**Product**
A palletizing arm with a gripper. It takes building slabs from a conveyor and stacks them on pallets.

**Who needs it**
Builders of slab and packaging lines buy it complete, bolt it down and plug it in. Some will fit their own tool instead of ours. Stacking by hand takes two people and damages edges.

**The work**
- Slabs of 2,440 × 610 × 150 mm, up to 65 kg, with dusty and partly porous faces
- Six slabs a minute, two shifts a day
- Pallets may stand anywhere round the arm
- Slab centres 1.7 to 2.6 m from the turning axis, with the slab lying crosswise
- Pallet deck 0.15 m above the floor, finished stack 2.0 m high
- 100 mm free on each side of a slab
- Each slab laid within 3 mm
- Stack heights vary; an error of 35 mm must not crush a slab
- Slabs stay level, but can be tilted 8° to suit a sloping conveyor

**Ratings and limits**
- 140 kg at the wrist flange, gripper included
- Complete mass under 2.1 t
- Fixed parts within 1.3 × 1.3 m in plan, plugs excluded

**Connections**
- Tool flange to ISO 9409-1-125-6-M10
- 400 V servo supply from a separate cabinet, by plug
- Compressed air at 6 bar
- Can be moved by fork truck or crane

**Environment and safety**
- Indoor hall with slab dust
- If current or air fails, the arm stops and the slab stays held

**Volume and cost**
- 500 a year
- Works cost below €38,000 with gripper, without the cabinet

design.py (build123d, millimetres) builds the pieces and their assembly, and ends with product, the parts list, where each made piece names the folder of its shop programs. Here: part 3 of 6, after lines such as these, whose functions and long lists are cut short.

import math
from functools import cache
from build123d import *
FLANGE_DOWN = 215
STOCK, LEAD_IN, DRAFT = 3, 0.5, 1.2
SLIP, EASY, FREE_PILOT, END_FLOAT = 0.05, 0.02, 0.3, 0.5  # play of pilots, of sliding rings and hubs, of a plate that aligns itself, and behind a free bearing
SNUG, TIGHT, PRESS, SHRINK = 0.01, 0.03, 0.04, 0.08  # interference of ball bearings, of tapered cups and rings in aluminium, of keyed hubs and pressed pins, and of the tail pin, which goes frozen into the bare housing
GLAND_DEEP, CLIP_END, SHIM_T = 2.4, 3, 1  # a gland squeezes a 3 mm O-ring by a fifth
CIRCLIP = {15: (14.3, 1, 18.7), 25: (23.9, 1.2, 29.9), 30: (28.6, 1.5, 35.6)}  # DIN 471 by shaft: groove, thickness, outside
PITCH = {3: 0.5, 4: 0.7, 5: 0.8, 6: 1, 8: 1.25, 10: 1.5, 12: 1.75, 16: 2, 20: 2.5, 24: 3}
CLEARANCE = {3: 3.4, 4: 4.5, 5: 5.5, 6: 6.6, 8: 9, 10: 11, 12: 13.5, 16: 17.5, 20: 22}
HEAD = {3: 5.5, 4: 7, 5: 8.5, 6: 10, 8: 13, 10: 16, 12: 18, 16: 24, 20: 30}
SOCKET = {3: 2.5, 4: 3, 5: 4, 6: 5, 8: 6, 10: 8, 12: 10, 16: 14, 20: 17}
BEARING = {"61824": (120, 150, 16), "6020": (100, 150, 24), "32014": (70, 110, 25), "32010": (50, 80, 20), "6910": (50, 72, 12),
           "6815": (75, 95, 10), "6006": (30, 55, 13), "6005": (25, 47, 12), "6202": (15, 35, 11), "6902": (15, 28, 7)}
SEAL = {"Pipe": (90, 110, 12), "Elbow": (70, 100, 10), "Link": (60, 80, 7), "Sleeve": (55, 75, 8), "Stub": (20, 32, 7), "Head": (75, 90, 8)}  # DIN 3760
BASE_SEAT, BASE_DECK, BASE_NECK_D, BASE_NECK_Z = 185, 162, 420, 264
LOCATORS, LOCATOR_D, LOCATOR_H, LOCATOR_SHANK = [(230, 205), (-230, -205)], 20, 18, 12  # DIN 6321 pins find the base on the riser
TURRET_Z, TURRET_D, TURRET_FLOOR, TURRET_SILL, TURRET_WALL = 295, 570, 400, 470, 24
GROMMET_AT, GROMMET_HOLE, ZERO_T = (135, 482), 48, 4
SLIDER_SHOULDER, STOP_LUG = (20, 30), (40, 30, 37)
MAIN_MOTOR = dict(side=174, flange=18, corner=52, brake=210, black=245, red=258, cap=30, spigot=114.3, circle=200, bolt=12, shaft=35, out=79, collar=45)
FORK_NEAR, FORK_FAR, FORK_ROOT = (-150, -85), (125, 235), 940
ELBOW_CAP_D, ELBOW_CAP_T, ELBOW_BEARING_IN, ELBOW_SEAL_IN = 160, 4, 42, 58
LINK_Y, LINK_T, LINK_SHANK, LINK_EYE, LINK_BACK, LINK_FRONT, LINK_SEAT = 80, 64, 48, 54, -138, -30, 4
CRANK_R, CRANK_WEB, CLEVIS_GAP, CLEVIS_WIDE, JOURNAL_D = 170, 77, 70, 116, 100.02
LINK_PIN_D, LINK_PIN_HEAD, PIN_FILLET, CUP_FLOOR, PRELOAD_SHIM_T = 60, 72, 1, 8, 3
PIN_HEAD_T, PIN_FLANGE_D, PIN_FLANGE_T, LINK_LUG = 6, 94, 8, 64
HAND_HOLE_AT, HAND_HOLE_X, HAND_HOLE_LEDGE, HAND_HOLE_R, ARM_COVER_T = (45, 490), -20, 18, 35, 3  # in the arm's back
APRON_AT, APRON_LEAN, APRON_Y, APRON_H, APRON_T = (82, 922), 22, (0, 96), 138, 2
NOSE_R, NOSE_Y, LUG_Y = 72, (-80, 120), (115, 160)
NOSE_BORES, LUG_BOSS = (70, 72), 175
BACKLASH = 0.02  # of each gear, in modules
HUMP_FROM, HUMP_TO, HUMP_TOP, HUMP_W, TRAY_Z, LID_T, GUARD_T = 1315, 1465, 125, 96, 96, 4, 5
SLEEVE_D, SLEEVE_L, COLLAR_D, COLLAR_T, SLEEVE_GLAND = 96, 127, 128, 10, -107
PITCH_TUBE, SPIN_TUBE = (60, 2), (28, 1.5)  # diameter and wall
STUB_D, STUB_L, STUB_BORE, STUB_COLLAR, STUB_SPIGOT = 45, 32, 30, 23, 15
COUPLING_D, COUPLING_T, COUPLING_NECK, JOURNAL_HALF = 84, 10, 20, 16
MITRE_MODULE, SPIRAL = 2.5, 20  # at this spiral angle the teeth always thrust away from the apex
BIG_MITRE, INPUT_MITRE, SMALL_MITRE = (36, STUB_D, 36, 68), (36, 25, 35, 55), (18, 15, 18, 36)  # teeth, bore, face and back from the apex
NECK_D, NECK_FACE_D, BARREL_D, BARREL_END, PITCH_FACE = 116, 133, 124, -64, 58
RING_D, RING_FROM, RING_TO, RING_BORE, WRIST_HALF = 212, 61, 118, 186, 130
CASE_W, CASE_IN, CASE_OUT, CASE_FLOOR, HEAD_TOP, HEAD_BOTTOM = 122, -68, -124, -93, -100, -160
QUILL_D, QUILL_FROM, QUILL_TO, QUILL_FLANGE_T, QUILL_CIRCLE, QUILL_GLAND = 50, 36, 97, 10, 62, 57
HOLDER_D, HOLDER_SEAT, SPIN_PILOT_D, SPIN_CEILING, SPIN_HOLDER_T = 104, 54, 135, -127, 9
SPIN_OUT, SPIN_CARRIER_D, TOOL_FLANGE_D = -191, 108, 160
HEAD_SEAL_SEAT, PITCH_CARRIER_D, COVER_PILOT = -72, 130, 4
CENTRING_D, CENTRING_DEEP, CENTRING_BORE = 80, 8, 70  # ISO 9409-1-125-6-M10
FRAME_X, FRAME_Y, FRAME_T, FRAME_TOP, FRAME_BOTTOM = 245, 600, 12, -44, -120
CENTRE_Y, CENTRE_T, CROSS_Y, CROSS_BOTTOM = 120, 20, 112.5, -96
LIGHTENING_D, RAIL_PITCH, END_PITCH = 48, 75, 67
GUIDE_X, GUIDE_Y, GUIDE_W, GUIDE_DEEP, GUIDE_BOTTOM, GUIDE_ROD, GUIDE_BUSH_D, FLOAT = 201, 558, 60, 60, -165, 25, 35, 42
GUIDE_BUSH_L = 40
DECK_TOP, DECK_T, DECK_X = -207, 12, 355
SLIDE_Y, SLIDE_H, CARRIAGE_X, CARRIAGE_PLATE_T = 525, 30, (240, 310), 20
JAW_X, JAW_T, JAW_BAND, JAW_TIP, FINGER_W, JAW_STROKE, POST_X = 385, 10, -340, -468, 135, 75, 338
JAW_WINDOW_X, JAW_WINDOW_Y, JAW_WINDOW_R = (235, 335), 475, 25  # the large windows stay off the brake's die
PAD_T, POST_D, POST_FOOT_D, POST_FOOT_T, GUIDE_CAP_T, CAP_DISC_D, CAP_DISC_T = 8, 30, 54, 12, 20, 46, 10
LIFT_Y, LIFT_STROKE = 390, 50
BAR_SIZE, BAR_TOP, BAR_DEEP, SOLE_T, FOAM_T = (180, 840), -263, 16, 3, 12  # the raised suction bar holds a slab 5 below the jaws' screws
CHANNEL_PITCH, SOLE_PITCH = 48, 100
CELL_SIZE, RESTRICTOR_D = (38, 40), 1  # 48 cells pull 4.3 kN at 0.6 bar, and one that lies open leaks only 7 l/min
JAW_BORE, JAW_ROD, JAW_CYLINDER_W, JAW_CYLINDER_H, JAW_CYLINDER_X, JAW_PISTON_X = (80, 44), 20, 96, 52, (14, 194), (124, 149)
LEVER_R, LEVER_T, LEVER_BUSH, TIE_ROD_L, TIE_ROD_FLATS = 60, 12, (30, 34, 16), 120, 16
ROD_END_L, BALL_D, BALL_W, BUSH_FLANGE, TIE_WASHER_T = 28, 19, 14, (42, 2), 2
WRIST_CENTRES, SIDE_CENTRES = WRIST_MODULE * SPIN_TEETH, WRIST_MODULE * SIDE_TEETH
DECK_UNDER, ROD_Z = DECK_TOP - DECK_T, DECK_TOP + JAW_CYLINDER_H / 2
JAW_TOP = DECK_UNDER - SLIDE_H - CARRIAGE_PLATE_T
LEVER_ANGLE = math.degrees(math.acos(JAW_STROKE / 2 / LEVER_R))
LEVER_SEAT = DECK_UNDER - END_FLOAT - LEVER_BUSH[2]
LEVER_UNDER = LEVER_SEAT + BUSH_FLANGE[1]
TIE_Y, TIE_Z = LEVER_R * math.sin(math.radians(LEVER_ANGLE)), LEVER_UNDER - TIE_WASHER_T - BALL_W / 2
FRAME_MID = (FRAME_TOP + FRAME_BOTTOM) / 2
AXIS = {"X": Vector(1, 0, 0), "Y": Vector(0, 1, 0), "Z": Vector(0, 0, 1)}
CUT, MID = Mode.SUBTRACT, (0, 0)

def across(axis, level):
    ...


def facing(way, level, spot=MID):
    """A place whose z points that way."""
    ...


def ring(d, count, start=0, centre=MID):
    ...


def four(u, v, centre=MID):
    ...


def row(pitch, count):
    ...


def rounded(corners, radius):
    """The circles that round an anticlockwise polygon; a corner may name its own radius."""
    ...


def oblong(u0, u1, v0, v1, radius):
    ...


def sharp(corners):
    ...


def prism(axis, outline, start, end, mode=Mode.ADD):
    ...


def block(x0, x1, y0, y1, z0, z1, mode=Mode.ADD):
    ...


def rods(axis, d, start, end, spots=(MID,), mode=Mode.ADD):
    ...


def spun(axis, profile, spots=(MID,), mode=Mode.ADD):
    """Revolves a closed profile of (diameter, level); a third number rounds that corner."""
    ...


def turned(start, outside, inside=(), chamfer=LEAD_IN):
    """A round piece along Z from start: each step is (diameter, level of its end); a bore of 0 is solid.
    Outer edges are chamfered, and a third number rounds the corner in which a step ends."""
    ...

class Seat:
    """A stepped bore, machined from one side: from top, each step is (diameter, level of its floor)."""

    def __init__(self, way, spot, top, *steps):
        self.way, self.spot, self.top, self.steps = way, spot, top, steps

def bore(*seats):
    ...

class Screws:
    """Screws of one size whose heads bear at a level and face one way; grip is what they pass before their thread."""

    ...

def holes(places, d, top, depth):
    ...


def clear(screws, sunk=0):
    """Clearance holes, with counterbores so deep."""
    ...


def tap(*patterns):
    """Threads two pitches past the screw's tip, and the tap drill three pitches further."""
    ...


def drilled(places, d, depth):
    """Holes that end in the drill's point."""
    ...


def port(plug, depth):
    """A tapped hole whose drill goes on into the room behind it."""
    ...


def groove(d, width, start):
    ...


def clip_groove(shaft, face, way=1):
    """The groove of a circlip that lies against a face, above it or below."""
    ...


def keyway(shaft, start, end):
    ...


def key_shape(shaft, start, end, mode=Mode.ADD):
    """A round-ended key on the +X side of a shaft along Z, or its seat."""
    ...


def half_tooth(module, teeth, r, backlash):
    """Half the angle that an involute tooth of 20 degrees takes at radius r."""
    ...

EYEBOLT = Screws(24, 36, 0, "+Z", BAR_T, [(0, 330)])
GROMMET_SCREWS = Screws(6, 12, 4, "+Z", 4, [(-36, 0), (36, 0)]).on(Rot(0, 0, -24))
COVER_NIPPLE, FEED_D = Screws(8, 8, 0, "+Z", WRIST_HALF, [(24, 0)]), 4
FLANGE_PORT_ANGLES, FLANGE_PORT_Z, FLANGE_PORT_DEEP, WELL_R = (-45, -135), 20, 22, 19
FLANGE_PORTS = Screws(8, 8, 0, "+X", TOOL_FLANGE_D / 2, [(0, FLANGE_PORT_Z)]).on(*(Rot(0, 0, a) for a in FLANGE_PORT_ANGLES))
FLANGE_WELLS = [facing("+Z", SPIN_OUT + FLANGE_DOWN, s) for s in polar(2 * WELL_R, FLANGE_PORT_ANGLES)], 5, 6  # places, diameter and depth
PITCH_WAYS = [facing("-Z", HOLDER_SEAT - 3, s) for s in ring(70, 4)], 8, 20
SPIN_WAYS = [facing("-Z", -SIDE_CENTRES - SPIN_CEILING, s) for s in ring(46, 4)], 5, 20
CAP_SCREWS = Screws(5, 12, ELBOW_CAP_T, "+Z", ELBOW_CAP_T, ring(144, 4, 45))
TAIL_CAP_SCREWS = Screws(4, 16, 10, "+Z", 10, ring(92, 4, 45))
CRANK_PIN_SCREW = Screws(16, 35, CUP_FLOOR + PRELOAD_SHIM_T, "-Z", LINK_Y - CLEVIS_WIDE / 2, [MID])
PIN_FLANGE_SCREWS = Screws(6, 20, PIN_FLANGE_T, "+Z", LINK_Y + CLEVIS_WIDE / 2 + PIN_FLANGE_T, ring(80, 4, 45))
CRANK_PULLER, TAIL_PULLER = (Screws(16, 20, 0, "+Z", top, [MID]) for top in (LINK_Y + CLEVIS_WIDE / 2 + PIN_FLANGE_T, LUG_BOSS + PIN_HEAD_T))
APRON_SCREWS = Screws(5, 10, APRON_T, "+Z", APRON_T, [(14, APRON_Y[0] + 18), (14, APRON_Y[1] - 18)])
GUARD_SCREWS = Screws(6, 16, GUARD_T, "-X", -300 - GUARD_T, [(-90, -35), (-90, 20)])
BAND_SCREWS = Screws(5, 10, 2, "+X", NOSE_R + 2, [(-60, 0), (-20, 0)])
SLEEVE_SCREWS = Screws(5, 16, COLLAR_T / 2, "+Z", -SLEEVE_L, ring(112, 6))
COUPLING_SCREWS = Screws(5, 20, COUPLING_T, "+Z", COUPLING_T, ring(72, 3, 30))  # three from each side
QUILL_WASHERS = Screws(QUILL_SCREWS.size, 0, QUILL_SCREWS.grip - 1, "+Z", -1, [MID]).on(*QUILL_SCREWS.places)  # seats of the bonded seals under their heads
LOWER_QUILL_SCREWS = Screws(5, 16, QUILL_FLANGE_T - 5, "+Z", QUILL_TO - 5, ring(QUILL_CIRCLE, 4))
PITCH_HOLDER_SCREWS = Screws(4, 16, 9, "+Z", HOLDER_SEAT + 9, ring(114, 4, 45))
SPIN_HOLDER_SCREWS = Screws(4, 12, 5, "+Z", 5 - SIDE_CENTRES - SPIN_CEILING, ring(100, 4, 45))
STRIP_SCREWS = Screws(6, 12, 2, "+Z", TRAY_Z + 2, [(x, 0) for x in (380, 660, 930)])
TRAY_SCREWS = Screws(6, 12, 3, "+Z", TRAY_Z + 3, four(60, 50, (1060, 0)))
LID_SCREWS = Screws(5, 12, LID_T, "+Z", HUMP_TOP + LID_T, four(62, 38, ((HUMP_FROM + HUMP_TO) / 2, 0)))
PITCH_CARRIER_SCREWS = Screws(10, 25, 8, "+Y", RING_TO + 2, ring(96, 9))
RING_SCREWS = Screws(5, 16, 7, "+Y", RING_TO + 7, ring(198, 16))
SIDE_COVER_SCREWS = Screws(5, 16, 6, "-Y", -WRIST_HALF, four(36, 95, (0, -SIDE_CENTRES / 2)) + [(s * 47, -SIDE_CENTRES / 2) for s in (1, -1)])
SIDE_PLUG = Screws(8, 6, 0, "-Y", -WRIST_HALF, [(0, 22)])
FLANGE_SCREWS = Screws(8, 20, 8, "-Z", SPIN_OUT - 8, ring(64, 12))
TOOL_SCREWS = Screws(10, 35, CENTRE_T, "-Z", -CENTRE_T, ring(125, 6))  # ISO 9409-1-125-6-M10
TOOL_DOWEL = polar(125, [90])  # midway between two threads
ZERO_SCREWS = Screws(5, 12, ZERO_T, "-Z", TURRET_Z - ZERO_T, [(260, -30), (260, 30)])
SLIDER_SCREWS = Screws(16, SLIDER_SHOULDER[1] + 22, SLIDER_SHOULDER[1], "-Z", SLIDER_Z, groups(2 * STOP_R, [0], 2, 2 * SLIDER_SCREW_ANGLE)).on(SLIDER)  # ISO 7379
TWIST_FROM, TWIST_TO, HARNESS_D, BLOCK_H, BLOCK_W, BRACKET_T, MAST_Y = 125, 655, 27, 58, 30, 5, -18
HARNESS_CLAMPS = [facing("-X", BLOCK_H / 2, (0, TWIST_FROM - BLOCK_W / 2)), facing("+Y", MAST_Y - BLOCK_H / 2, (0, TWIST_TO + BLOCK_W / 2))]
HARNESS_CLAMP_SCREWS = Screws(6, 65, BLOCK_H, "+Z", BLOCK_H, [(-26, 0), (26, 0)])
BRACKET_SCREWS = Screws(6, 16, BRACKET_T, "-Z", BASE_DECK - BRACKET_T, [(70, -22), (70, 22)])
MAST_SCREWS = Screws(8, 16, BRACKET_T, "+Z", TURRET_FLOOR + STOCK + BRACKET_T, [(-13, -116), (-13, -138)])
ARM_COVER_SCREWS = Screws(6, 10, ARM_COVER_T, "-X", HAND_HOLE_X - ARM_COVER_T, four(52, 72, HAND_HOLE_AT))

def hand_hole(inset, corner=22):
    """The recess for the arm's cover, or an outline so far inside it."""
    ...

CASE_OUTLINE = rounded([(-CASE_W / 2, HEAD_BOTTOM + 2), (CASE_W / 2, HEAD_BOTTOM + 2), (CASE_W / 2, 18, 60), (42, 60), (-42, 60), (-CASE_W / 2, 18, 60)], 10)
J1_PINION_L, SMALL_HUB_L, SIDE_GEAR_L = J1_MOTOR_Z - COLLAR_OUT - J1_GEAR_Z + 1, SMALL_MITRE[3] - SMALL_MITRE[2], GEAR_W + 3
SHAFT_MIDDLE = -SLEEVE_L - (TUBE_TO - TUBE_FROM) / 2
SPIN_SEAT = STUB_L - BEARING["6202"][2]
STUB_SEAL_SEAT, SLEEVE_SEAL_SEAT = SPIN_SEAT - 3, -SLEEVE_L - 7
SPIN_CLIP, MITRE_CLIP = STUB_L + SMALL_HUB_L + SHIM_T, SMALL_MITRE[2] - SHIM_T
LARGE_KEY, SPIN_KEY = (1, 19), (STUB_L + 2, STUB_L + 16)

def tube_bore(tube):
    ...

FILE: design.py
def make_pitch_stub():
    collar, (_, seal_seat, seal_width) = -SLEEVE_L - STUB_COLLAR, SEAL["Stub"]
    with BuildPart() as part:  # relieved over the spin bearing, so that the gear's fit doesn't close its seat
        turned(collar - STUB_SPIGOT, [(tube_bore(PITCH_TUBE) - SLIP, collar), (PITCH_TUBE[0], collar + 6), (SEAL["Sleeve"][0], -SLEEVE_L), (50 + SNUG, 0),
                                      (STUB_D + PRESS, SPIN_SEAT - 1), (STUB_D - 0.8, STUB_L)],
               [(STUB_BORE, STUB_SEAL_SEAT - seal_width), (seal_seat, SPIN_SEAT), (BEARING["6202"][1] - SNUG, STUB_L)])
        key_shape(STUB_D, *LARGE_KEY, CUT)
    return part.part


def make_spin_stub():
    with BuildPart() as part:
        turned(-STUB_SPIGOT, [(tube_bore(SPIN_TUBE) - SLIP, 0), (SPIN_TUBE[0], 8), (SEAL["Stub"][0], SPIN_SEAT), (15 + SNUG, SPIN_CLIP + CLIP_END)])
        clip_groove(15, SPIN_CLIP)
        key_shape(15, *SPIN_KEY, CUT)
    return part.part


def make_pitch_tube():
    end = -SLEEVE_L - STUB_COLLAR
    with BuildPart() as part:
        turned(SHAFT_MIDDLE + COUPLING_NECK, [(PITCH_TUBE[0], end)], [(tube_bore(PITCH_TUBE), end)], chamfer=0)
    return part.part


def make_spin_tube():
    with BuildPart() as part:
        turned(SHAFT_MIDDLE + JOURNAL_HALF, [(SPIN_TUBE[0], 0)], [(tube_bore(SPIN_TUBE), 0)], chamfer=0)
    return part.part


def make_coupling_flange():
    (_, seat, width), end = BEARING["6006"], COUPLING_NECK + 8
    with BuildPart() as part:
        turned(0, [(COUPLING_D, COUPLING_T), (PITCH_TUBE[0], COUPLING_NECK), (tube_bore(PITCH_TUBE) - SLIP, end)], [(seat + EASY, width / 2 + END_FLOAT), (50, end)])
        clear(COUPLING_SCREWS)
        holes(COUPLING_SCREWS.on(Rot(180, 0, 0)).places, COUPLING_SCREWS.size, -COUPLING_T, COUPLING_T)
    return part.part


def make_steady_journal():
    (d, _, width), spigot, end = BEARING["6006"], tube_bore(SPIN_TUBE) - SLIP, JOURNAL_HALF + STUB_SPIGOT
    with BuildPart() as part:
        turned(-end, [(spigot, -JOURNAL_HALF), (SPIN_TUBE[0], -11), (36, -width / 2), (d + SNUG, 11), (SPIN_TUBE[0], JOURNAL_HALF), (spigot, end)])
        clip_groove(d, width / 2)
    return part.part


def make_bearing_spacer():
    d, _, width = BEARING["6910"]
    with BuildPart() as part:
        turned(width - SLEEVE_L, [(56, -width)], [(d + 0.2, -width)])
    return part.part


def sleeve(*bores):
    """Carries two bearings of the pitch shaft, and in its nose the gear case's seal; its collar is screwed to the forearm and centres the next casting."""
    _, seat, width = SEAL["Sleeve"]
    with BuildPart() as part:
        turned(SLEEVE_SEAL_SEAT - width, [(86, -SLEEVE_L - COLLAR_T / 2), (COLLAR_D - SLIP, -SLEEVE_L + COLLAR_T / 2), (SLEEVE_D - SLIP, 0)], [(seat, SLEEVE_SEAL_SEAT), *bores])
        groove(SLEEVE_D - 2 * GLAND_DEEP, 4, SLEEVE_GLAND - 2)
        clear(SLEEVE_SCREWS, sunk=COLLAR_T / 2)
    return part.part


def make_shaft_sleeve():
    """At the wrist, where the shafts are located."""
    _, seat, width = BEARING["6910"]
    return sleeve((seat - TIGHT, width - SLEEVE_L), (68, -width), (seat - TIGHT, 0))


def make_rear_sleeve():
    """The outer rings slide in its bore, as the aluminium forearm grows 0.5 mm more than the shafts in 30 K."""
    return sleeve((BEARING["6910"][1] + EASY, 0))


def quill(screws, *outside):
    """A cartridge for a shaft and its two bearings, which slides into its bore and is screwed down."""
    _, seat, width = BEARING["6202"]
    turned(QUILL_FROM, list(outside), [(seat - SNUG, QUILL_FROM + width), (30, QUILL_TO - width), (seat - SNUG, QUILL_TO)])
    clear(screws, sunk=QUILL_TO - screws.places[0].position.Z)


def make_quill():
    with BuildPart() as part:
        quill(QUILL_WASHERS, (QUILL_D - EASY, -BARREL_END), (BEARING["6815"][0] - EASY, -CASE_FLOOR), (80, QUILL_TO))
        groove(QUILL_D - 2 * GLAND_DEEP, 4, QUILL_GLAND - 2)
    return part.part


def make_lower_quill():
    with BuildPart() as part:
        quill(LOWER_QUILL_SCREWS, (QUILL_D - EASY, QUILL_TO - QUILL_FLANGE_T), (77, QUILL_TO))
    return part.part


QUILL_KEYS, QUILL_CLIP = (SMALL_MITRE[2] + 1, QUILL_TO + 4), QUILL_TO + SHIM_T + SIDE_GEAR_L


def make_quill_shaft():
    d, _, width = BEARING["6202"]
    with BuildPart() as part:
        turned(MITRE_CLIP - CLIP_END, [(d + SNUG, QUILL_FROM + width), (20, QUILL_TO - width), (d + SNUG, QUILL_CLIP + CLIP_END)])
        clip_groove(d, MITRE_CLIP, -1)
        clip_groove(d, QUILL_CLIP)
        for z in QUILL_KEYS:
            key_shape(d, z, z + 14, CUT)
    return part.part


# Each wrist reducer's input gear runs between a bearing in a holder behind its mitre and a shimmed one in the output's cover or flange.
def make_pitch_holder():
    (_, seat, width), back = BEARING["6005"], INPUT_MITRE[3]
    with BuildPart() as part:
        turned(HOLDER_SEAT - 3, [(HOLDER_D - EASY, HOLDER_SEAT), (128, back + width)], [(43, back), (seat + EASY, back + width)])
        clear(PITCH_HOLDER_SCREWS, sunk=4)
        drilled(*PITCH_WAYS)
    return part.part


def make_spin_holder():
    (_, seat, width), back, top = BEARING["6202"], SMALL_MITRE[3], -SIDE_CENTRES - SPIN_CEILING
    with BuildPart() as part:
        turned(top, [(SPIN_PILOT_D - EASY, top + SPIN_HOLDER_T), (60, back + width)], [(30, back), (seat + EASY, back + width)])
        clear(SPIN_HOLDER_SCREWS, sunk=4)
        drilled(*SPIN_WAYS)
    return part.part


TIP_SEAT, TIP_DEEP = BEARING["6902"][1] + EASY, BEARING["6902"][2] + SHIM_T
PIN_FROM, PIN_TO, PIN_THREAD = FORK_NEAR[0] + 2, FORK_FAR[1] - 2, 12
LINK_JOURNAL, LINK_IN, LINK_OUT = BEARING["32010"][0], LINK_Y - LINK_SEAT - BEARING["32010"][2], LINK_Y + LINK_SEAT + BEARING["32010"][2]
CLEVIS_NEAR, TAIL_THREAD, TAIL_WAY = LINK_Y - CLEVIS_WIDE / 2, 11, 139


def make_elbow_pin():
    (small, large), (near, far) = NOSE_BORES, NOSE_Y
    with BuildPart() as part:  # its two seats are stepped, and it is pressed in up to its collar
        turned(PIN_FROM, [(70, PIN_FROM + PIN_THREAD), (67, PIN_FROM + PIN_THREAD + 4), (70 - EASY, near), (small + PRESS, far - 52), (large + PRESS, far), (82, far + 10),
                          (70 - EASY, PIN_TO - PIN_THREAD - 4), (67, PIN_TO - PIN_THREAD), (70, PIN_TO)], chamfer=1)
    return part.part

def make_tail_pin():
    with BuildPart() as part:  # the link's 114 kN, at J3's peak with the arms closed, give 510 MPa in the fillet
        turned(LINK_IN - 2 - TAIL_THREAD, [(LINK_JOURNAL, LINK_IN - 2), (LINK_JOURNAL - 2, LINK_IN + 1), (LINK_JOURNAL - EASY, LINK_OUT, PIN_FILLET),
                                           (LINK_PIN_D - EASY, LUG_Y[0]), (LINK_PIN_D + SHRINK, LUG_BOSS), (LINK_PIN_HEAD, LUG_BOSS + PIN_HEAD_T)], chamfer=1)
        port(TAIL_PULLER, TAIL_WAY)
    return part.part


def make_crank_pin():
    """It slides through clevis and cones by hand, and its flange is screwed to the crank."""
    far = LINK_Y + CLEVIS_WIDE / 2
    with BuildPart() as part:
        turned(CLEVIS_NEAR + CRANK_PIN_SCREW.grip, [(LINK_JOURNAL - EASY, LINK_OUT, PIN_FILLET), (LINK_PIN_D - EASY, far), (PIN_FLANGE_D, far + PIN_FLANGE_T)], chamfer=1)
        clear(PIN_FLANGE_SCREWS)
        tap(CRANK_PIN_SCREW, CRANK_PULLER)
    return part.part


def make_preload_cup():
    with BuildPart() as part:
        turned(CLEVIS_NEAR, [(LINK_PIN_D - SLIP, LINK_IN)], [(CLEARANCE[16], CLEVIS_NEAR + CUP_FLOOR), (LINK_JOURNAL + SLIP, LINK_IN)])
    return part.part


def make_preload_shim():
    """The screw clamps the cup onto the pin's end through this; it is ground to leave 3 kN on the cones."""
    with BuildPart() as part:
        turned(0, [(LINK_JOURNAL - 2, PRELOAD_SHIM_T)], [(CLEARANCE[16], PRELOAD_SHIM_T)], chamfer=0)
    return part.part


def make_elbow_cap():
    with BuildPart() as part:
        rods("Z", ELBOW_CAP_D, 0, ELBOW_CAP_T)
        clear(CAP_SCREWS)
    return part.part


def make_tail_cap():
    with BuildPart() as part:
        turned(0, [(103, TAIL_CAP_SCREWS.grip)], [(76, 7), (0, TAIL_CAP_SCREWS.grip)])
        clear(TAIL_CAP_SCREWS)
    return part.part


def make_ring_cover():
    to_own = facing("+Y", 0).inverse()
    with BuildPart() as part:
        turned(PITCH_TIP - COVER_PILOT, [(RING_BORE - 2 * SLIP, RING_TO), (RING_D, WRIST_HALF)], [(PITCH_CARRIER_D, PITCH_TIP), (TIP_SEAT, PITCH_TIP + TIP_DEEP), (0, WRIST_HALF)])
        port(COVER_NIPPLE, WRIST_HALF - PITCH_TIP)
        clear(RING_SCREWS.on(to_own), sunk=5)
        clear(PITCH_CARRIER_SCREWS.on(to_own), sunk=10)
    return part.part


def make_side_cover():
    with BuildPart() as part:
        prism("Y", CASE_OUTLINE, -WRIST_HALF, CASE_OUT)
        clear(SIDE_COVER_SCREWS)
        tap(SIDE_PLUG)
    return part.part


def make_tool_flange():
    seat = SPIN_OUT + FLANGE_DOWN
    with BuildPart() as part:
        turned(0, [(TOOL_FLANGE_D, seat + 4)], [(CENTRING_D, CENTRING_DEEP), (0, seat + 4)], chamfer=1)
        bore(Seat("+Z", MID, seat + 5, (SPIN_CARRIER_D + 4, seat + 4), (SPIN_CARRIER_D, seat), (TIP_SEAT, seat - TIP_DEEP)))
        clear(FLANGE_SCREWS.on(Pos(0, 0, FLANGE_DOWN)), sunk=8)
        tap(TOOL_SCREWS)
        rods("Z", 10, 0, 14, TOOL_DOWEL, CUT)
        tap(FLANGE_PORTS)
        drilled(FLANGE_PORTS.places, FLANGE_PORTS.size - PITCH[FLANGE_PORTS.size], FLANGE_PORT_DEEP)
        drilled(FLANGE_PORTS.places, FEED_D, TOOL_FLANGE_D / 2 - WELL_R)
        drilled(*FLANGE_WELLS)
    return part.part


# ================================================================ sheet fittings of the arm
def folded(axis, line, t, start, end):
    """Sheet along a middle line of square bends, with an inside radius of 1.5 t."""
    path = Wire.make_polygon([Vector(p) for p in line], close=False)
    for corner in line[1:-1]:
        path = path.fillet_2d(2 * t, [path.vertices().sort_by_distance((*corner, 0))[0]])
    rung = Edge.make_line(*(path @ 0 + (path % 0).cross(AXIS["Z"]) * (s * t / 2) for s in (-1, 1)))
    add([Solid.extrude(across(axis, start) * f, AXIS[axis] * (end - start)) for f in Shell.sweep(rung, path).faces()])


GUARD_LINE, STRIP_LINE = [(-380, -122.5), (-302.5, -122.5), (-302.5, -74)], [(-32, 71), (-32, TRAY_Z + 1), (32, TRAY_Z + 1), (32, 71)]
HUMP_X, SHELF_Z, CLAMP_H = (HUMP_FROM + HUMP_TO) / 2, 192, 34
LID_LINE = [(-46, HUMP_TOP + LID_T / 2), (56, HUMP_TOP + LID_T / 2), (56, SHELF_Z - LID_T / 2), (134, SHELF_Z - LID_T / 2)]
ARM_CLAMP = facing("+Z", SHELF_Z, (HUMP_X, 100)) * Rot(0, 0, 90)
CLAMP_SCREWS = Screws(5, 16, LID_T, "-Z", -LID_T, four(24, 24))
CLAMP_THREADS = Screws(5, 14, 0, "-Z", 0, four(24, 24))
TOOL_SOCKET, AIR_OUTLET = (facing("+Z", HUMP_TOP + LID_T, (HUMP_X + x, y)) for x, y in ((30, -12), (5, 14)))
BAND_T, BAND_Y, BAND_FROM, BAND_ARC = 2, (-76, -4), 14, 125


LEG_X, MAST_FOOT, MAST_TOP = (BLOCK_H + BRACKET_T) / 2, TURRET_FLOOR + STOCK + BRACKET_T / 2, TWIST_TO + BLOCK_W
BRACKET_LINE = [(84, BASE_DECK - BRACKET_T / 2), (LEG_X, BASE_DECK - BRACKET_T / 2), (LEG_X, TWIST_FROM - BLOCK_W)]
MAST_LEG_Y, MAST_JOG_Z, MAST_TIE = -95, 545, (-36, 490)
MAST_LINE = [(-150, MAST_FOOT), (MAST_LEG_Y, MAST_FOOT), (MAST_LEG_Y, MAST_JOG_Z), (MAST_Y - LEG_X, MAST_JOG_Z), (MAST_Y - LEG_X, MAST_TOP)]
APRON_LINE = [(24, APRON_T / 2), (0, APRON_T / 2), (0, APRON_H)]


def make_harness_bracket():
    with BuildPart() as part:
        folded("Y", BRACKET_LINE, BRACKET_T, -36, 36)
        clear(BRACKET_SCREWS)
        tap(HARNESS_CLAMP_SCREWS.on(HARNESS_CLAMPS[0]))
    return part.part


def make_harness_mast():
    """It holds the upper clamp with its screws along the shoulder's axis, where a driver reaches them between the cheeks."""
    (x, z), low, high = MAST_TIE, MAST_JOG_Z + 25, TWIST_TO - 15
    outline = [(-58, 380), (10, 380), (10, low), (36, high), (36, MAST_TOP + 30), (-36, MAST_TOP + 30), (-36, high), (-58, low)]
    with BuildPart() as part:
        folded("X", MAST_LINE, BRACKET_T, -60, 40)
        prism("Y", rounded(outline, 15), -160, 0, Mode.INTERSECT)
        for side in (-9, 9):
            prism("Y", [(x + side, z - 3, 3), (x + side, z + 3, 3)], MAST_LEG_Y - BRACKET_T, MAST_LEG_Y + BRACKET_T, CUT)
        clear(MAST_SCREWS)
        tap(HARNESS_CLAMP_SCREWS.on(HARNESS_CLAMPS[1]))
    return part.part


def make_fork_apron():
    with BuildPart() as part:
        folded("Y", APRON_LINE, APRON_T, *APRON_Y)
        clear(APRON_SCREWS)
    return part.part


def make_arm_cover():
    with BuildPart() as part:
        prism("X", hand_hole(2), HAND_HOLE_X - ARM_COVER_T, HAND_HOLE_X)
        clear(ARM_COVER_SCREWS)
    return part.part


def make_zero_plate():
    with BuildPart() as part:
        prism("Z", rounded([(240, -70), (400, -70), (400, 0), (350, 55), (240, 55)], 6), TURRET_Z - ZERO_T, TURRET_Z)
        clear(ZERO_SCREWS)
    return part.part


def make_motor_guard():
    with BuildPart() as part:
        folded("Z", GUARD_LINE, GUARD_T, -56, 135)
        prism("Y", sharp([(-290, -56), (-290, 40), (-318, 40), (-348, 135), (-366, 135), (-374, 80), (-338, -56)]), -130, -70, Mode.INTERSECT)
        clear(GUARD_SCREWS)
    return part.part


def make_elbow_band():
    with BuildPart() as part:
        with BuildSketch(Plane.XY.rotated((0, -BAND_FROM, 0))):
            with Locations((NOSE_R, BAND_Y[0])):
                Rectangle(BAND_T, BAND_Y[1] - BAND_Y[0], align=Align.MIN)
        revolve(axis=Axis.Y, revolution_arc=BAND_ARC)
        holes(BAND_SCREWS.places, CLEARANCE[5], 0, 4)
    return part.part


STRIP_TIES, TRAY_TIES = [(352, 17), (958, 17)], [(1060, -53), (1065, 87), (1085, -28), (1085, 62)]


def tie_slots(spots):
    for x, y in spots:
        for side in (-7, 7):
            prism("Z", [(x - 2, y + side, 1.75), (x + 2, y + side, 1.75)], TRAY_Z, TRAY_Z + 3, CUT)


def make_strip_cover():
    with BuildPart() as part:
        folded("X", STRIP_LINE, 2, 340, 970)
        tie_slots(STRIP_TIES)
        clear(STRIP_SCREWS)
    return part.part


def make_hose_tray():
    with BuildPart() as part:
        prism("Z", oblong(975, 1200, -66, 100, 8), TRAY_Z, TRAY_Z + 3)
        tie_slots(TRAY_TIES)
        clear(TRAY_SCREWS)
    return part.part


def make_hump_lid():
    with BuildPart() as part:
        folded("X", LID_LINE, LID_T, HUMP_FROM + 3, HUMP_TO - 3)
        for x0, x1 in ((HUMP_FROM, HUMP_X - 34), (HUMP_X + 34, HUMP_TO)):
            block(x0, x1, 46, 140, HUMP_TOP, SHELF_Z, CUT)
        holes([TOOL_SOCKET, AIR_OUTLET], 14, 0, LID_T)
        clear(LID_SCREWS)
        clear(CLAMP_SCREWS.on(ARM_CLAMP))
    return part.part


# ================================================================ gripper
HALVES = [Rot(0, 0, 0), Rot(0, 0, 180)]
INNER_X, INNER_Y = FRAME_X - FRAME_T, FRAME_Y - FRAME_T
GUIDES = [h * Pos(s * GUIDE_X, GUIDE_Y, 0) for h in HALVES for s in (1, -1)]
SLIDES = [h * Pos(0, s * SLIDE_Y, DECK_UNDER) for h in HALVES for s in (1, -1)]
LIFTS = [h * Pos(0, LIFT_Y, 0) for h in HALVES]
JAW_CYLINDERS = [Pos(0, 0, ROD_Z) * Rot(0, turn, 0) * Pos(0, 0, -ROD_Z) for turn in (0, 180)]
TOOL_CLAMP = facing("-Y", INNER_Y, (0, FRAME_MID))
BOX, VALVES, EJECTOR, SENSOR = Pos(-92, -515, DECK_TOP), Pos(140, 470, DECK_TOP), Pos(0, -190, BAR_TOP), Pos(108, -470, DECK_TOP)
BOX_L, BOX_W, BOX_H, BOARD_L, BOARD_W, BOARD_Z = 136, 96, 62, 104, 60, 9
RAIL_TOP_SCREWS = Screws(8, 30, FRAME_T, "+X", FRAME_X, [(y, -CENTRE_T / 2) for y in (-85, 85)])
RAIL_CROSS_SCREWS = Screws(6, 25, FRAME_T, "+X", FRAME_X, four(CROSS_Y, 12, (0, -46)))
END_SCREWS = Screws(6, 25, FRAME_T, "+Y", FRAME_Y, four(FRAME_X - FRAME_T / 2, 29, (0, FRAME_MID)))
GUIDE_SCREWS = Screws(5, 20, FRAME_T, "+Y", FRAME_Y - GUIDE_Y, four(21, 28, (0, FRAME_MID)))
TOOL_CLAMP_SCREWS = Screws(5, 25, FRAME_T, "+Y", FRAME_Y, four(24, 24, (0, FRAME_MID)))
ROD_FOOT_SCREW, ROD_CAP_SCREW = Screws(10, 30, DECK_T, "-Z", DECK_UNDER, [MID]), Screws(10, 40, GUIDE_CAP_T + 4, "+Z", FRAME_TOP + GUIDE_CAP_T + 4, [MID])
SLIDE_SCREWS = Screws(5, 20, 9, "-Z", -9, [(x, 0) for x in (147, 207, 267, 327)])  # size 20 profile rail
CARRIAGE_SCREWS = Screws(5, 35, CARRIAGE_PLATE_T + JAW_T, "-Z", -SLIDE_H - CARRIAGE_PLATE_T - JAW_T, four(18, 16))
JAW_SCREWS = CARRIAGE_SCREWS.on(*(Pos(x, 0, 0) for x in CARRIAGE_X))
CARRIAGE_STOP = Screws(5, 8, 0, "-Z", 0, [(DECK_X - 6, 17)])
JAW_POST, PISTON_END, LEVER = Pos(POST_X, 0, 0), Pos(POST_X, 0, ROD_Z), Rot(0, 0, LEVER_ANGLE)
TIE_ENDS = [Pos(JAW_STROKE / 2, TIE_Y, TIE_Z) * Rot(0, 0, 180), Pos(JAW_STROKE / 2 + TIE_ROD_L + 2 * ROD_END_L, TIE_Y, TIE_Z)]
POST_FOOT_SCREW, POST_ROD_SCREW = Screws(6, 20, JAW_T, "-Z", JAW_TOP - JAW_T, ring(42, 4, 45)), Screws(10, 35, BALL_W, "+Z", ROD_Z + BALL_W / 2, [MID])
LEVER_HUB_SCREW = Screws(10, 30, DECK_T, "+Z", DECK_TOP, [MID])
LEVER_SCREWS = Screws(10, 25, BALL_W + TIE_WASHER_T, "-Z", TIE_Z - BALL_W / 2, ring(2 * LEVER_R, 2))
PILLAR_SCREW, PILLAR_FOOT_SCREW = Screws(10, 25, BALL_W + TIE_WASHER_T, "+Z", BALL_W / 2 + TIE_WASHER_T, [MID]), Screws(10, 18, JAW_T, "-Z", JAW_TOP - JAW_T - TIE_Z, [MID])
ROD_END_SHANK, GUIDE_NIPPLE = Screws(10, 20, 0, "+X", -ROD_END_L, [MID]), Screws(8, 8, 0, "+Y", GUIDE_DEEP / 2, [(0, FRAME_TOP - GUIDE_BUSH_L - 6)])
JAW_CYLINDER_SCREWS = Screws(6, 65, JAW_CYLINDER_H, "+Z", DECK_TOP + JAW_CYLINDER_H, four(80, 34, (sum(JAW_CYLINDER_X) / 2, 0)))
LIFT_SCREWS, LIFT_PLATE_SCREWS = Screws(6, 25, DECK_T, "-Z", DECK_UNDER, four(48, 26)), Screws(6, 20, 9, "-Z", BAR_TOP - 9, [(-27, 0), (27, 0)])
SOLE_SCREWS = Screws(4, 12, SOLE_T, "-Z", BAR_TOP - BAR_DEEP - SOLE_T, [(x, y) for x in row(160, 2) for y in row(SOLE_PITCH, 9)])
EJECTOR_SCREWS, VALVE_SCREWS = Screws(5, 16, 8, "+Z", 8, four(27, 78)), Screws(5, 16, 6, "+Z", 6, four(56, 20))
BOX_SCREWS, BOX_LID_SCREWS = Screws(4, 12, 3, "+Z", 3, [(-59, 0), (59, 0)]), Screws(4, 20, 10, "+Z", BOX_H + 10, four(BOX_L / 2 - 6, BOX_W / 2 - 6))
BOARD_SCREWS = Screws(3, 6, 1.6, "+Z", 1.6, four(BOARD_L / 2 - 5, BOARD_W / 2 - 5))
DECK_POSTS = Screws(8, 12, 0, "+Z", DECK_TOP, [(178, 290), (172, -135), (-153, 200), (-153, -135), (70, -341)])
DECK_THREADS = (DECK_POSTS, SLIDE_SCREWS.on(*SLIDES), CARRIAGE_STOP.on(*SLIDES), JAW_CYLINDER_SCREWS.on(*HALVES), VALVE_SCREWS.on(VALVES), BOX_SCREWS.on(BOX))
GLANDS = [facing("+Y", BOX_W / 2, (x, 44)) for x in (-44, -14, 16)] + [facing("-Y", -BOX_W / 2, (0, 26))]
BOARD_PLUGS = {"J1": (-28, 0), "J2": (9, 0), "J3": (35, 0), "J4": (33, -17)}
VALVE_NETS, SENSOR_NETS = ("SHUT", "OPEN", "DOWN", "UP", "SUCK", "BLOW"), ("SLAB", "HELD")
CHANNELS, CHANNEL_W, CHANNEL_DEEP, CHANNEL_END = row(CHANNEL_PITCH, 3), 16, 8, 385
BAR_POCKET_W, BAR_POCKET_DEEP = 20, 14  # lighten the bar from above, between its channels and screws
BAR_POCKETS = [((x, y - 32), (x, y + 32)) for x in row(148, 2) for y in row(SOLE_PITCH, 8)] + [((x, y0), (x, y1)) for x in row(CHANNEL_PITCH, 2) for y0, y1 in ((-350, -300), (-80, 350))]
SUCTION_HOLES = [(x, y) for x in CHANNELS for y in row(50, 16)]
BLOW_PORT = Pos(CHANNELS[-1], -240, BAR_TOP)  # opens into the channels, behind the ejector's flap
JAW_LINE = [(200, JAW_TOP - JAW_T / 2), (JAW_X - JAW_T / 2, JAW_TOP - JAW_T / 2), (JAW_X - JAW_T / 2, JAW_TIP)]
CENTRING_SEAT = Seat("+Z", MID, 0, (CENTRING_D, -CENTRING_DEEP))


def make_centring_ring():
    with BuildPart() as part:
        turned(-CENTRING_DEEP, [(CENTRING_D + PRESS, 0), (CENTRING_D - EASY, CENTRING_DEEP - 1)], [(CENTRING_BORE, CENTRING_DEEP - 1)])
    return part.part


def make_centre_plate():
    with BuildPart() as part:
        block(-INNER_X, INNER_X, -CENTRE_Y, CENTRE_Y, -CENTRE_T, 0)
        for x in row(310, 2):
            prism("Z", oblong(x - 48, x + 48, -82, 82, 15), -CENTRE_T, 0, CUT)
        rods("Z", CENTRING_BORE, -CENTRE_T, 0, mode=CUT)
        bore(CENTRING_SEAT)
        rods("Z", 10, -CENTRE_T, 0, TOOL_DOWEL, CUT)
        clear(TOOL_SCREWS)
        tap(RAIL_TOP_SCREWS.on(*HALVES))
    return part.part


def make_side_rail():
    half = [(INNER_Y, FRAME_BOTTOM), (INNER_Y, FRAME_TOP), (CENTRE_Y, 0)]
    with BuildPart() as part:
        prism("X", sharp(half + [(-y, z) for y, z in half[::-1]]), INNER_X, FRAME_X)
        rods("X", LIGHTENING_D, INNER_X, FRAME_X, [(y, FRAME_MID) for y in row(RAIL_PITCH, 15)], CUT)
        clear(RAIL_TOP_SCREWS)
        clear(RAIL_CROSS_SCREWS)
        tap(END_SCREWS.on(*HALVES))
    return part.part


def make_cross_member():
    with BuildPart() as part:
        block(-INNER_X, INNER_X, CROSS_Y - FRAME_T / 2, CROSS_Y + FRAME_T / 2, CROSS_BOTTOM, -CENTRE_T)
        rods("Y", 42, 0, CENTRE_Y, [(x, (CROSS_BOTTOM - CENTRE_T) / 2) for x in row(61, 7)], CUT)
        tap(RAIL_CROSS_SCREWS.on(*HALVES))
    return part.part


def make_end_plate():
    with BuildPart() as part:
        block(-FRAME_X, FRAME_X, INNER_Y, FRAME_Y, FRAME_BOTTOM, FRAME_TOP)
        rods("Y", LIGHTENING_D, INNER_Y, FRAME_Y, [(x, FRAME_MID) for x in row(END_PITCH, 7)], CUT)
        for screws in (END_SCREWS, GUIDE_SCREWS.on(*GUIDES[:2]), TOOL_CLAMP_SCREWS):
            clear(screws)
    return part.part


def make_guide_block():
    with BuildPart() as part:
        block(-GUIDE_W / 2, GUIDE_W / 2, -GUIDE_DEEP / 2, GUIDE_DEEP / 2, GUIDE_BOTTOM, FRAME_TOP)
        rods("Z", GUIDE_BUSH_D, GUIDE_BOTTOM, FRAME_TOP, mode=CUT)
        tap(GUIDE_SCREWS)
        port(GUIDE_NIPPLE, 16)
    return part.part


def make_guide_rod():
    with BuildPart() as part:
        turned(DECK_TOP, [(GUIDE_ROD, FRAME_TOP)])
        tap(ROD_FOOT_SCREW, ROD_CAP_SCREW)
    return part.part


def make_guide_cap():
    with BuildPart() as part:
        block(-GUIDE_W / 2, GUIDE_W / 2, -GUIDE_DEEP / 2, GUIDE_DEEP / 2, FRAME_TOP, FRAME_TOP + GUIDE_CAP_T)
        clear(ROD_CAP_SCREW)
    return part.part


def make_cap_disc():
    under, seat = FRAME_TOP + GUIDE_CAP_T, FRAME_TOP + ROD_CAP_SCREW.grip
    with BuildPart() as part:
        turned(under, [(CAP_DISC_D, under + CAP_DISC_T)], [(CLEARANCE[ROD_CAP_SCREW.size], seat), (18, under + CAP_DISC_T)])
    return part.part


def make_tag():
    with BuildPart() as part:
        prism("Y", oblong(-24, 24, GUIDE_BOTTOM + 3, GUIDE_BOTTOM + 29, 2), GUIDE_DEEP / 2, GUIDE_DEEP / 2 + 1.5)
    return part.part


def make_deck():
    quarter = [(215, 430, 40), (265, 495, 40), (DECK_X, 495), (DECK_X, 560), (240, 585), (170, 585), (130, 568, 30)]
    half = quarter + [(-c[0], *c[1:]) for c in quarter[::-1]]
    with BuildPart() as part:
        prism("Z", rounded(half + [(-c[0], -c[1], *c[2:]) for c in half], 8), DECK_UNDER, DECK_TOP)
        for s in (-1, 1):
            prism("Z", oblong(-140, 140, s * 195 - 130, s * 195 + 130, 30), DECK_UNDER, DECK_TOP, CUT)
            prism("Z", oblong(-51, 51, s * LIFT_Y - 17, s * LIFT_Y + 17, 6), DECK_UNDER, DECK_TOP, CUT)
        holes([SENSOR], 18, 0, DECK_T)
        clear(ROD_FOOT_SCREW.on(*GUIDES))
        clear(LIFT_SCREWS.on(*LIFTS))
        clear(LEVER_HUB_SCREW)
        for screws in DECK_THREADS:
            holes(screws.places, screws.size, -screws.grip, DECK_T)
    return part.part


def make_carriage_plate():
    with BuildPart() as part:
        block(CARRIAGE_X[0] - 35, CARRIAGE_X[1] + 40, -30, 30, -SLIDE_H - CARRIAGE_PLATE_T, -SLIDE_H)
        clear(JAW_SCREWS)
    return part.part


def make_jaw():
    inner = FRAME_Y - FINGER_W
    arch = [(inner, JAW_TIP - 40), (inner, JAW_BAND - 20), (inner - 70, JAW_BAND)]
    x0, x1 = JAW_WINDOW_X
    window = [(x1, 110), (x1, JAW_WINDOW_Y, JAW_WINDOW_R), (x0, JAW_WINDOW_Y, JAW_WINDOW_R), (x0, 297)]
    with BuildPart() as part:
        folded("Y", JAW_LINE, JAW_T, -FRAME_Y, FRAME_Y)
        prism("X", rounded(arch + [(-y, z) for y, z in arch[::-1]], 20), JAW_X - JAW_T - 1, JAW_X + 1, CUT)
        for corners in ([(228, 40), (340, 40), (228, 250)], window):
            for flipped in (corners, [(x, -y, *r) for x, y, *r in corners[::-1]]):
                prism("Z", rounded(flipped, 10), JAW_TOP - JAW_T - 1, JAW_TOP + 1, CUT)
        clear(JAW_SCREWS.on(*SLIDES[:2]))
        clear(POST_FOOT_SCREW.on(JAW_POST))
        clear(PILLAR_FOOT_SCREW.on(TIE_ENDS[1]))
    return part.part


def make_finger_pad():
    with BuildPart() as part:
        prism("X", oblong(-FINGER_W / 2 + 2, FINGER_W / 2 - 2, JAW_TIP + 2, JAW_TIP + 78, 4), JAW_X - JAW_T - PAD_T, JAW_X - JAW_T)
    return part.part


def make_jaw_post():
    foot, top = JAW_TOP + POST_FOOT_T, ROD_Z - BALL_W / 2
    with BuildPart() as part:
        spun("Z", [(0, JAW_TOP), (POST_FOOT_D, JAW_TOP), (POST_FOOT_D, foot), (POST_D + 4, foot), (POST_D, foot + 20), (POST_D, top), (0, top)])
        tap(POST_FOOT_SCREW, POST_ROD_SCREW)
    return part.part


def make_centring_lever():
    with BuildPart() as part:
        prism("Z", [(LEVER_R, 0, 13), (0, 1, 25), (-LEVER_R, 0, 13), (0, -1, 25)], LEVER_UNDER, LEVER_UNDER + LEVER_T)
        rods("Z", LEVER_BUSH[1], LEVER_UNDER, LEVER_UNDER + LEVER_T, mode=CUT)
        tap(LEVER_SCREWS)
    return part.part


def make_lever_hub():
    with BuildPart() as part:
        turned(LEVER_SEAT - 4, [(BUSH_FLANGE[0], LEVER_SEAT), (LEVER_BUSH[0] - SLIP, DECK_UNDER)])
        tap(LEVER_HUB_SCREW)
    return part.part


def make_tie_rod():
    start = JAW_STROKE / 2 + ROD_END_L
    with BuildPart() as part:
        prism("X", sharp(ring(TIE_ROD_FLATS / math.cos(math.pi / 6), 6, 0, (TIE_Y, TIE_Z))), start, start + TIE_ROD_L)
        tap(ROD_END_SHANK.on(*TIE_ENDS))
    return part.part


def make_jaw_pillar():
    with BuildPart() as part:
        turned(JAW_TOP - TIE_Z, [(24, -BALL_W / 2)])
        tap(PILLAR_SCREW, PILLAR_FOOT_SCREW)
    return part.part


def bar_outline():
    return sharp(four(BAR_SIZE[0] / 2, BAR_SIZE[1] / 2))


def make_suction_bar():
    under, port, r = BAR_TOP - BAR_DEEP, EJECTOR.position.Y, CHANNEL_W / 2
    with BuildPart() as part:
        prism("Z", bar_outline(), under, BAR_TOP)
        for ends in [[(x, -CHANNEL_END, r), (x, CHANNEL_END, r)] for x in CHANNELS] + [[(CHANNELS[0], port, r), (CHANNELS[-1], port, r)]]:
            prism("Z", ends, under, under + CHANNEL_DEEP, CUT)
        for ends in BAR_POCKETS:
            prism("Z", [(*end, BAR_POCKET_W / 2) for end in ends], BAR_TOP - BAR_POCKET_DEEP, BAR_TOP, CUT)
        holes([EJECTOR], 14, 0, BAR_DEEP)
        holes([BLOW_PORT], PORT_D, 0, BAR_DEEP)
        clear(LIFT_PLATE_SCREWS.on(*LIFTS), sunk=7)
        tap(SOLE_SCREWS, EJECTOR_SCREWS.on(EJECTOR))
    return part.part


def make_suction_sole():
    top = BAR_TOP - BAR_DEEP
    with BuildPart() as part:
        prism("Z", bar_outline(), top - SOLE_T, top)
        rods("Z", RESTRICTOR_D, top - SOLE_T, top, SUCTION_HOLES, CUT)
        clear(SOLE_SCREWS)
    return part.part


def make_suction_foam():
    top = BAR_TOP - BAR_DEEP - SOLE_T
    with BuildPart() as part:
        prism("Z", bar_outline(), top - FOAM_T, top)
        with Locations(SUCTION_HOLES):
            prism("Z", rounded(four(CELL_SIZE[0] / 2, CELL_SIZE[1] / 2), 6), top - FOAM_T, top, CUT)
        holes(SOLE_SCREWS.places, 9, FOAM_T, FOAM_T)
    return part.part


def make_tool_board():
    with BuildPart() as part:
        block(-BOARD_L / 2, BOARD_L / 2, -BOARD_W / 2, BOARD_W / 2, 0, 1.6)
        holes(BOARD_SCREWS.places, 3.2, 0, 1.6)
    return part.part


# ================================================================ bought parts
@cache
def cap_screw(size, length):
    with BuildPart() as part:
        turned(-length, [(size, 0), (HEAD[size], size)], chamfer=min(size / 10, 0.6))
        prism("Z", sharp(ring(SOCKET[size] / math.cos(math.pi / 6), 6)), 0.45 * size, size, CUT)
    return part.part


def circlip(shaft):
    d, t, outside = CIRCLIP[shaft]
    eyes = [(outside / 2 - 0.1, y) for y in (-2.6, 2.6)]
    with BuildPart() as part:
        turned(0, [(outside, t)], [(d, t)], chamfer=0)
        rods("Z", 4, 0, t, eyes)
        rods("Z", 1.7, 0, t, eyes, CUT)
        block(0, outside, -0.7, 0.7, 0, t, CUT)
    return part.part


def harness_clamp(low, high):
    """One half of a block clamp."""
    with BuildPart() as part:
        prism("Y", oblong(-35.5, 35.5, low, high, 2), -BLOCK_W / 2, BLOCK_W / 2)
        rods("Y", HARNESS_D, -BLOCK_W, BLOCK_W, [(0, BLOCK_H / 2)], CUT)
        clear(HARNESS_CLAMP_SCREWS)
    return part.part


def slider_screw():
    (d, length), size = SLIDER_SHOULDER, SLIDER_SCREWS.size
    with BuildPart() as part:
        turned(-SLIDER_SCREWS.length, [(size, -length), (d - EASY, 0), (30, 14)])
        prism("Z", sharp(ring(10 / math.cos(math.pi / 6), 6)), 5, 14, CUT)
    return part.part


def locating_pin(wide=LOCATOR_D):
    """Round, or flattened to a width, so that it only keeps the base from turning."""
    with BuildPart() as part:
        spun("Z", [(0, -12), (LOCATOR_SHANK - 1, -12), (LOCATOR_SHANK + EASY, -11), (LOCATOR_SHANK + EASY, 0), (LOCATOR_D - EASY, 0),
                   (LOCATOR_D - EASY, LOCATOR_H - 6), (LOCATOR_D - 3, LOCATOR_H), (0, LOCATOR_H)])
        Box(wide, 2 * LOCATOR_D, 2 * LOCATOR_H, mode=Mode.INTERSECT)
    return part.part


def grommet():
    with BuildPart() as part:
        turned(-20, [(GROMMET_HOLE + 0.4, 0), (56, 5)], [(12, 5)], chamfer=0.3)
        for place in GROMMET_SCREWS.places:
            x, y, top = place.position
            prism("Z", [(x, y, 8), (0.6 * x, 0.6 * y, 11)], 0, top)
        clear(GROMMET_SCREWS)
    return part.part


def eyebolt():
    with BuildPart() as part:
        turned(-EYEBOLT.length, [(EYEBOLT.size, 0), (50, 16)])
        with Locations(facing("+X", 0, (0, 46))):
            Torus(35, 10)
    return part.part


def rod_end():
    with BuildPart() as part:
        rods("Z", 28, -5.25, 5.25)
        rods("X", ROD_END_SHANK.size, -ROD_END_L - ROD_END_SHANK.length, 0)
        prism("X", sharp(ring(16 / math.cos(math.pi / 6), 6)), -ROD_END_L, 5 - ROD_END_L)
        Sphere((BALL_D + SLIP) / 2, mode=CUT)
    return part.part


def rod_end_ball():
    with BuildPart() as part:
        Sphere(BALL_D / 2)
        Box(2 * BALL_D, 2 * BALL_D, BALL_W, mode=Mode.INTERSECT)
        Hole((POST_ROD_SCREW.size + SLIP) / 2)
    return part.part


def flow_control():
    with BuildPart() as part:
        add(hex_part(PORT_D, PORT_DEEP, 14, 5, [(14, FLOW_CONTROL_L - 8), (12, FLOW_CONTROL_L)], 4))
        spun("X", [(0, 5), (7, 5), (7, 13), (10, 13), (10, 18), (0, 18)], [(0, 14)])  # the needle's knob
    return part.part


def ball_bushing():
    return round_part(0, ((GUIDE_BUSH_D + TIGHT, GUIDE_BUSH_L),), ((GUIDE_ROD + SLIP, GUIDE_BUSH_L),))


def set_screw(d):
    with BuildPart() as part:
        turned(-d, [(d, 0)], chamfer=1)
        prism("Z", sharp(ring(d / 2 / math.cos(math.pi / 6), 6)), -3, 0, CUT)
    return part.part


def screws_at(frame, screws):
    return [frame * p * cap_screw(screws.size, screws.length) for p in screws.places]


@cache
def round_part(start, outside, inside=(), chamfer=0.3):
    with BuildPart() as part:
        turned(start, list(outside), list(inside), chamfer)
    return part.part

@cache
def race(kind, outer):
    """One ring of a bearing. The rollers of a tapered one go with its inner ring, whose large end is up;
    balls go with the outer ring, as a bead that runs in the inner ring's groove and keeps the two together."""
    (d, outside, width), tapered = BEARING[kind], kind.startswith("32")
    small, large = (d + (outside - d) * k + 0.1 * outer for k in ((0.55, 0.85) if tapered else (0.32, 0.32)))
    corner = PIN_FILLET if tapered and not outer else 0.3
    seat, edge = (outside, outside - 2 * corner) if outer else (d, d + 2 * corner)
    ball = (outside - d) / 7
    bead = [] if tapered else [(small, width / 2 + ball), (small - 1.6 * ball, width / 2, ball), (small, width / 2 - ball)]
    with BuildPart() as part:
        spun("Z", [(small, 0), (edge, 0), (seat, corner), (seat, width - corner), (edge, width), (large, width), *bead])
    return part.part


def lip_seal(shaft, outside, width):
    return round_part(0, ((outside + 0.2, width),), ((outside - 4, width - 2), (shaft - 0.4, width)))


def washer(inside, outside, t=SHIM_T):
    return round_part(0, ((outside, t),), ((inside, t),), 0)


def locknut(thread, face, outside, width):
    with BuildPart() as part:
        turned(0, [(face, 2), (outside, width)], [(thread, width)])
        with PolarLocations(outside / 2, 4):
            Box(6, 7, 2 * width + 2, mode=CUT)
    return part.part


def o_ring(inside, cord):
    with BuildPart() as part:
        Torus((inside + cord) / 2, cord / 2)
    return part.part


@cache
def key(shaft, length):
    with BuildPart() as part:
        key_shape(shaft, 0, length)
    return part.part


def hex_part(thread, length, flats, height, top=(), hole=0):
    """A fitting: its thread below z = 0, a hexagon."""
    with BuildPart() as part:
        turned(-length, [(thread, height), *top], chamfer=0)
        prism("Z", sharp(ring(flats / math.cos(math.pi / 6), 6)), 0, height)
        if hole:
            rods("Z", hole, -length, 100, mode=CUT)
    return part.part


def mitre_gear(teeth, shaft, face, back, hand):
    """A spiral mitre gear with its apex at the origin and a tooth's heel on +X; a right hand (1) runs with a left (-1)."""
    m, r, lean = MITRE_MODULE, MITRE_MODULE * teeth / 2, math.sqrt(0.5)
    toe, virtual, twist = face / (r + 3), r / lean, hand * math.degrees(math.tan(math.radians(SPIRAL)) / lean)
    flank = [(q, math.pi * lean / teeth - half_tooth(m, teeth / lean, q, BACKLASH * m)) for q in (virtual + m * k for k in (-1.25, -0.6, 0, 0.55, 1.25))]
    heel = [Vector(q * lean, 0, 2 * r - q * lean).rotate(Axis.Z, math.degrees(a / lean)) for q, a in flank + [(q, -a) for q, a in flank[::-1]]]
    sections = [[p * (toe - 0.02 + (1.04 - toe) * k / 3) for p in heel] for k in range(4)]
    gap = Solid.make_loft([Wire.make_polygon([p.rotate(Axis.Z, twist * math.log(p.length / virtual)) for p in section]) for section in sections])
    hub = {STUB_D: 62, 25: 40, 15: 28}[shaft]
    with BuildPart() as part:
        spun("Z", [(shaft, face), (2 * toe * (r - 3), face), (2 * toe * (r + m * lean), toe * (r - m * lean)), (2 * (r + m * lean), r - m * lean),
                   (2 * r - 8, r + 4), (hub, r + 4), (hub, back - SHIM_T), (shaft, back - SHIM_T)])
        add([Rot(0, 0, 360 * (k + 0.5) / teeth) * gap for k in range(teeth)], clean=False, mode=CUT)
        keyway(shaft, 0, back)
    return part.part


def octagon(side, corner):
    a, b = side / 2, side / 2 - corner
    return rounded([(a, -b), (a, b), (b, a), (-b, a), (-a, b), (-a, -b), (-b, -a), (b, -a)], 4)


def motor_sockets(motor):
    """Mouths of the power and the encoder socket; on a main motor the second is on the red cap."""
    y = -motor["side"] / 2 - 20
    if motor is MAIN_MOTOR:
        return [facing("-Z", motor["black"] - 30, (0, y)), facing("-Y", -66, (0, motor["red"] + motor["cap"] / 2))]
    return [facing("+Z", motor["black"] - 50, (x, y)) for x in (18, -18)]
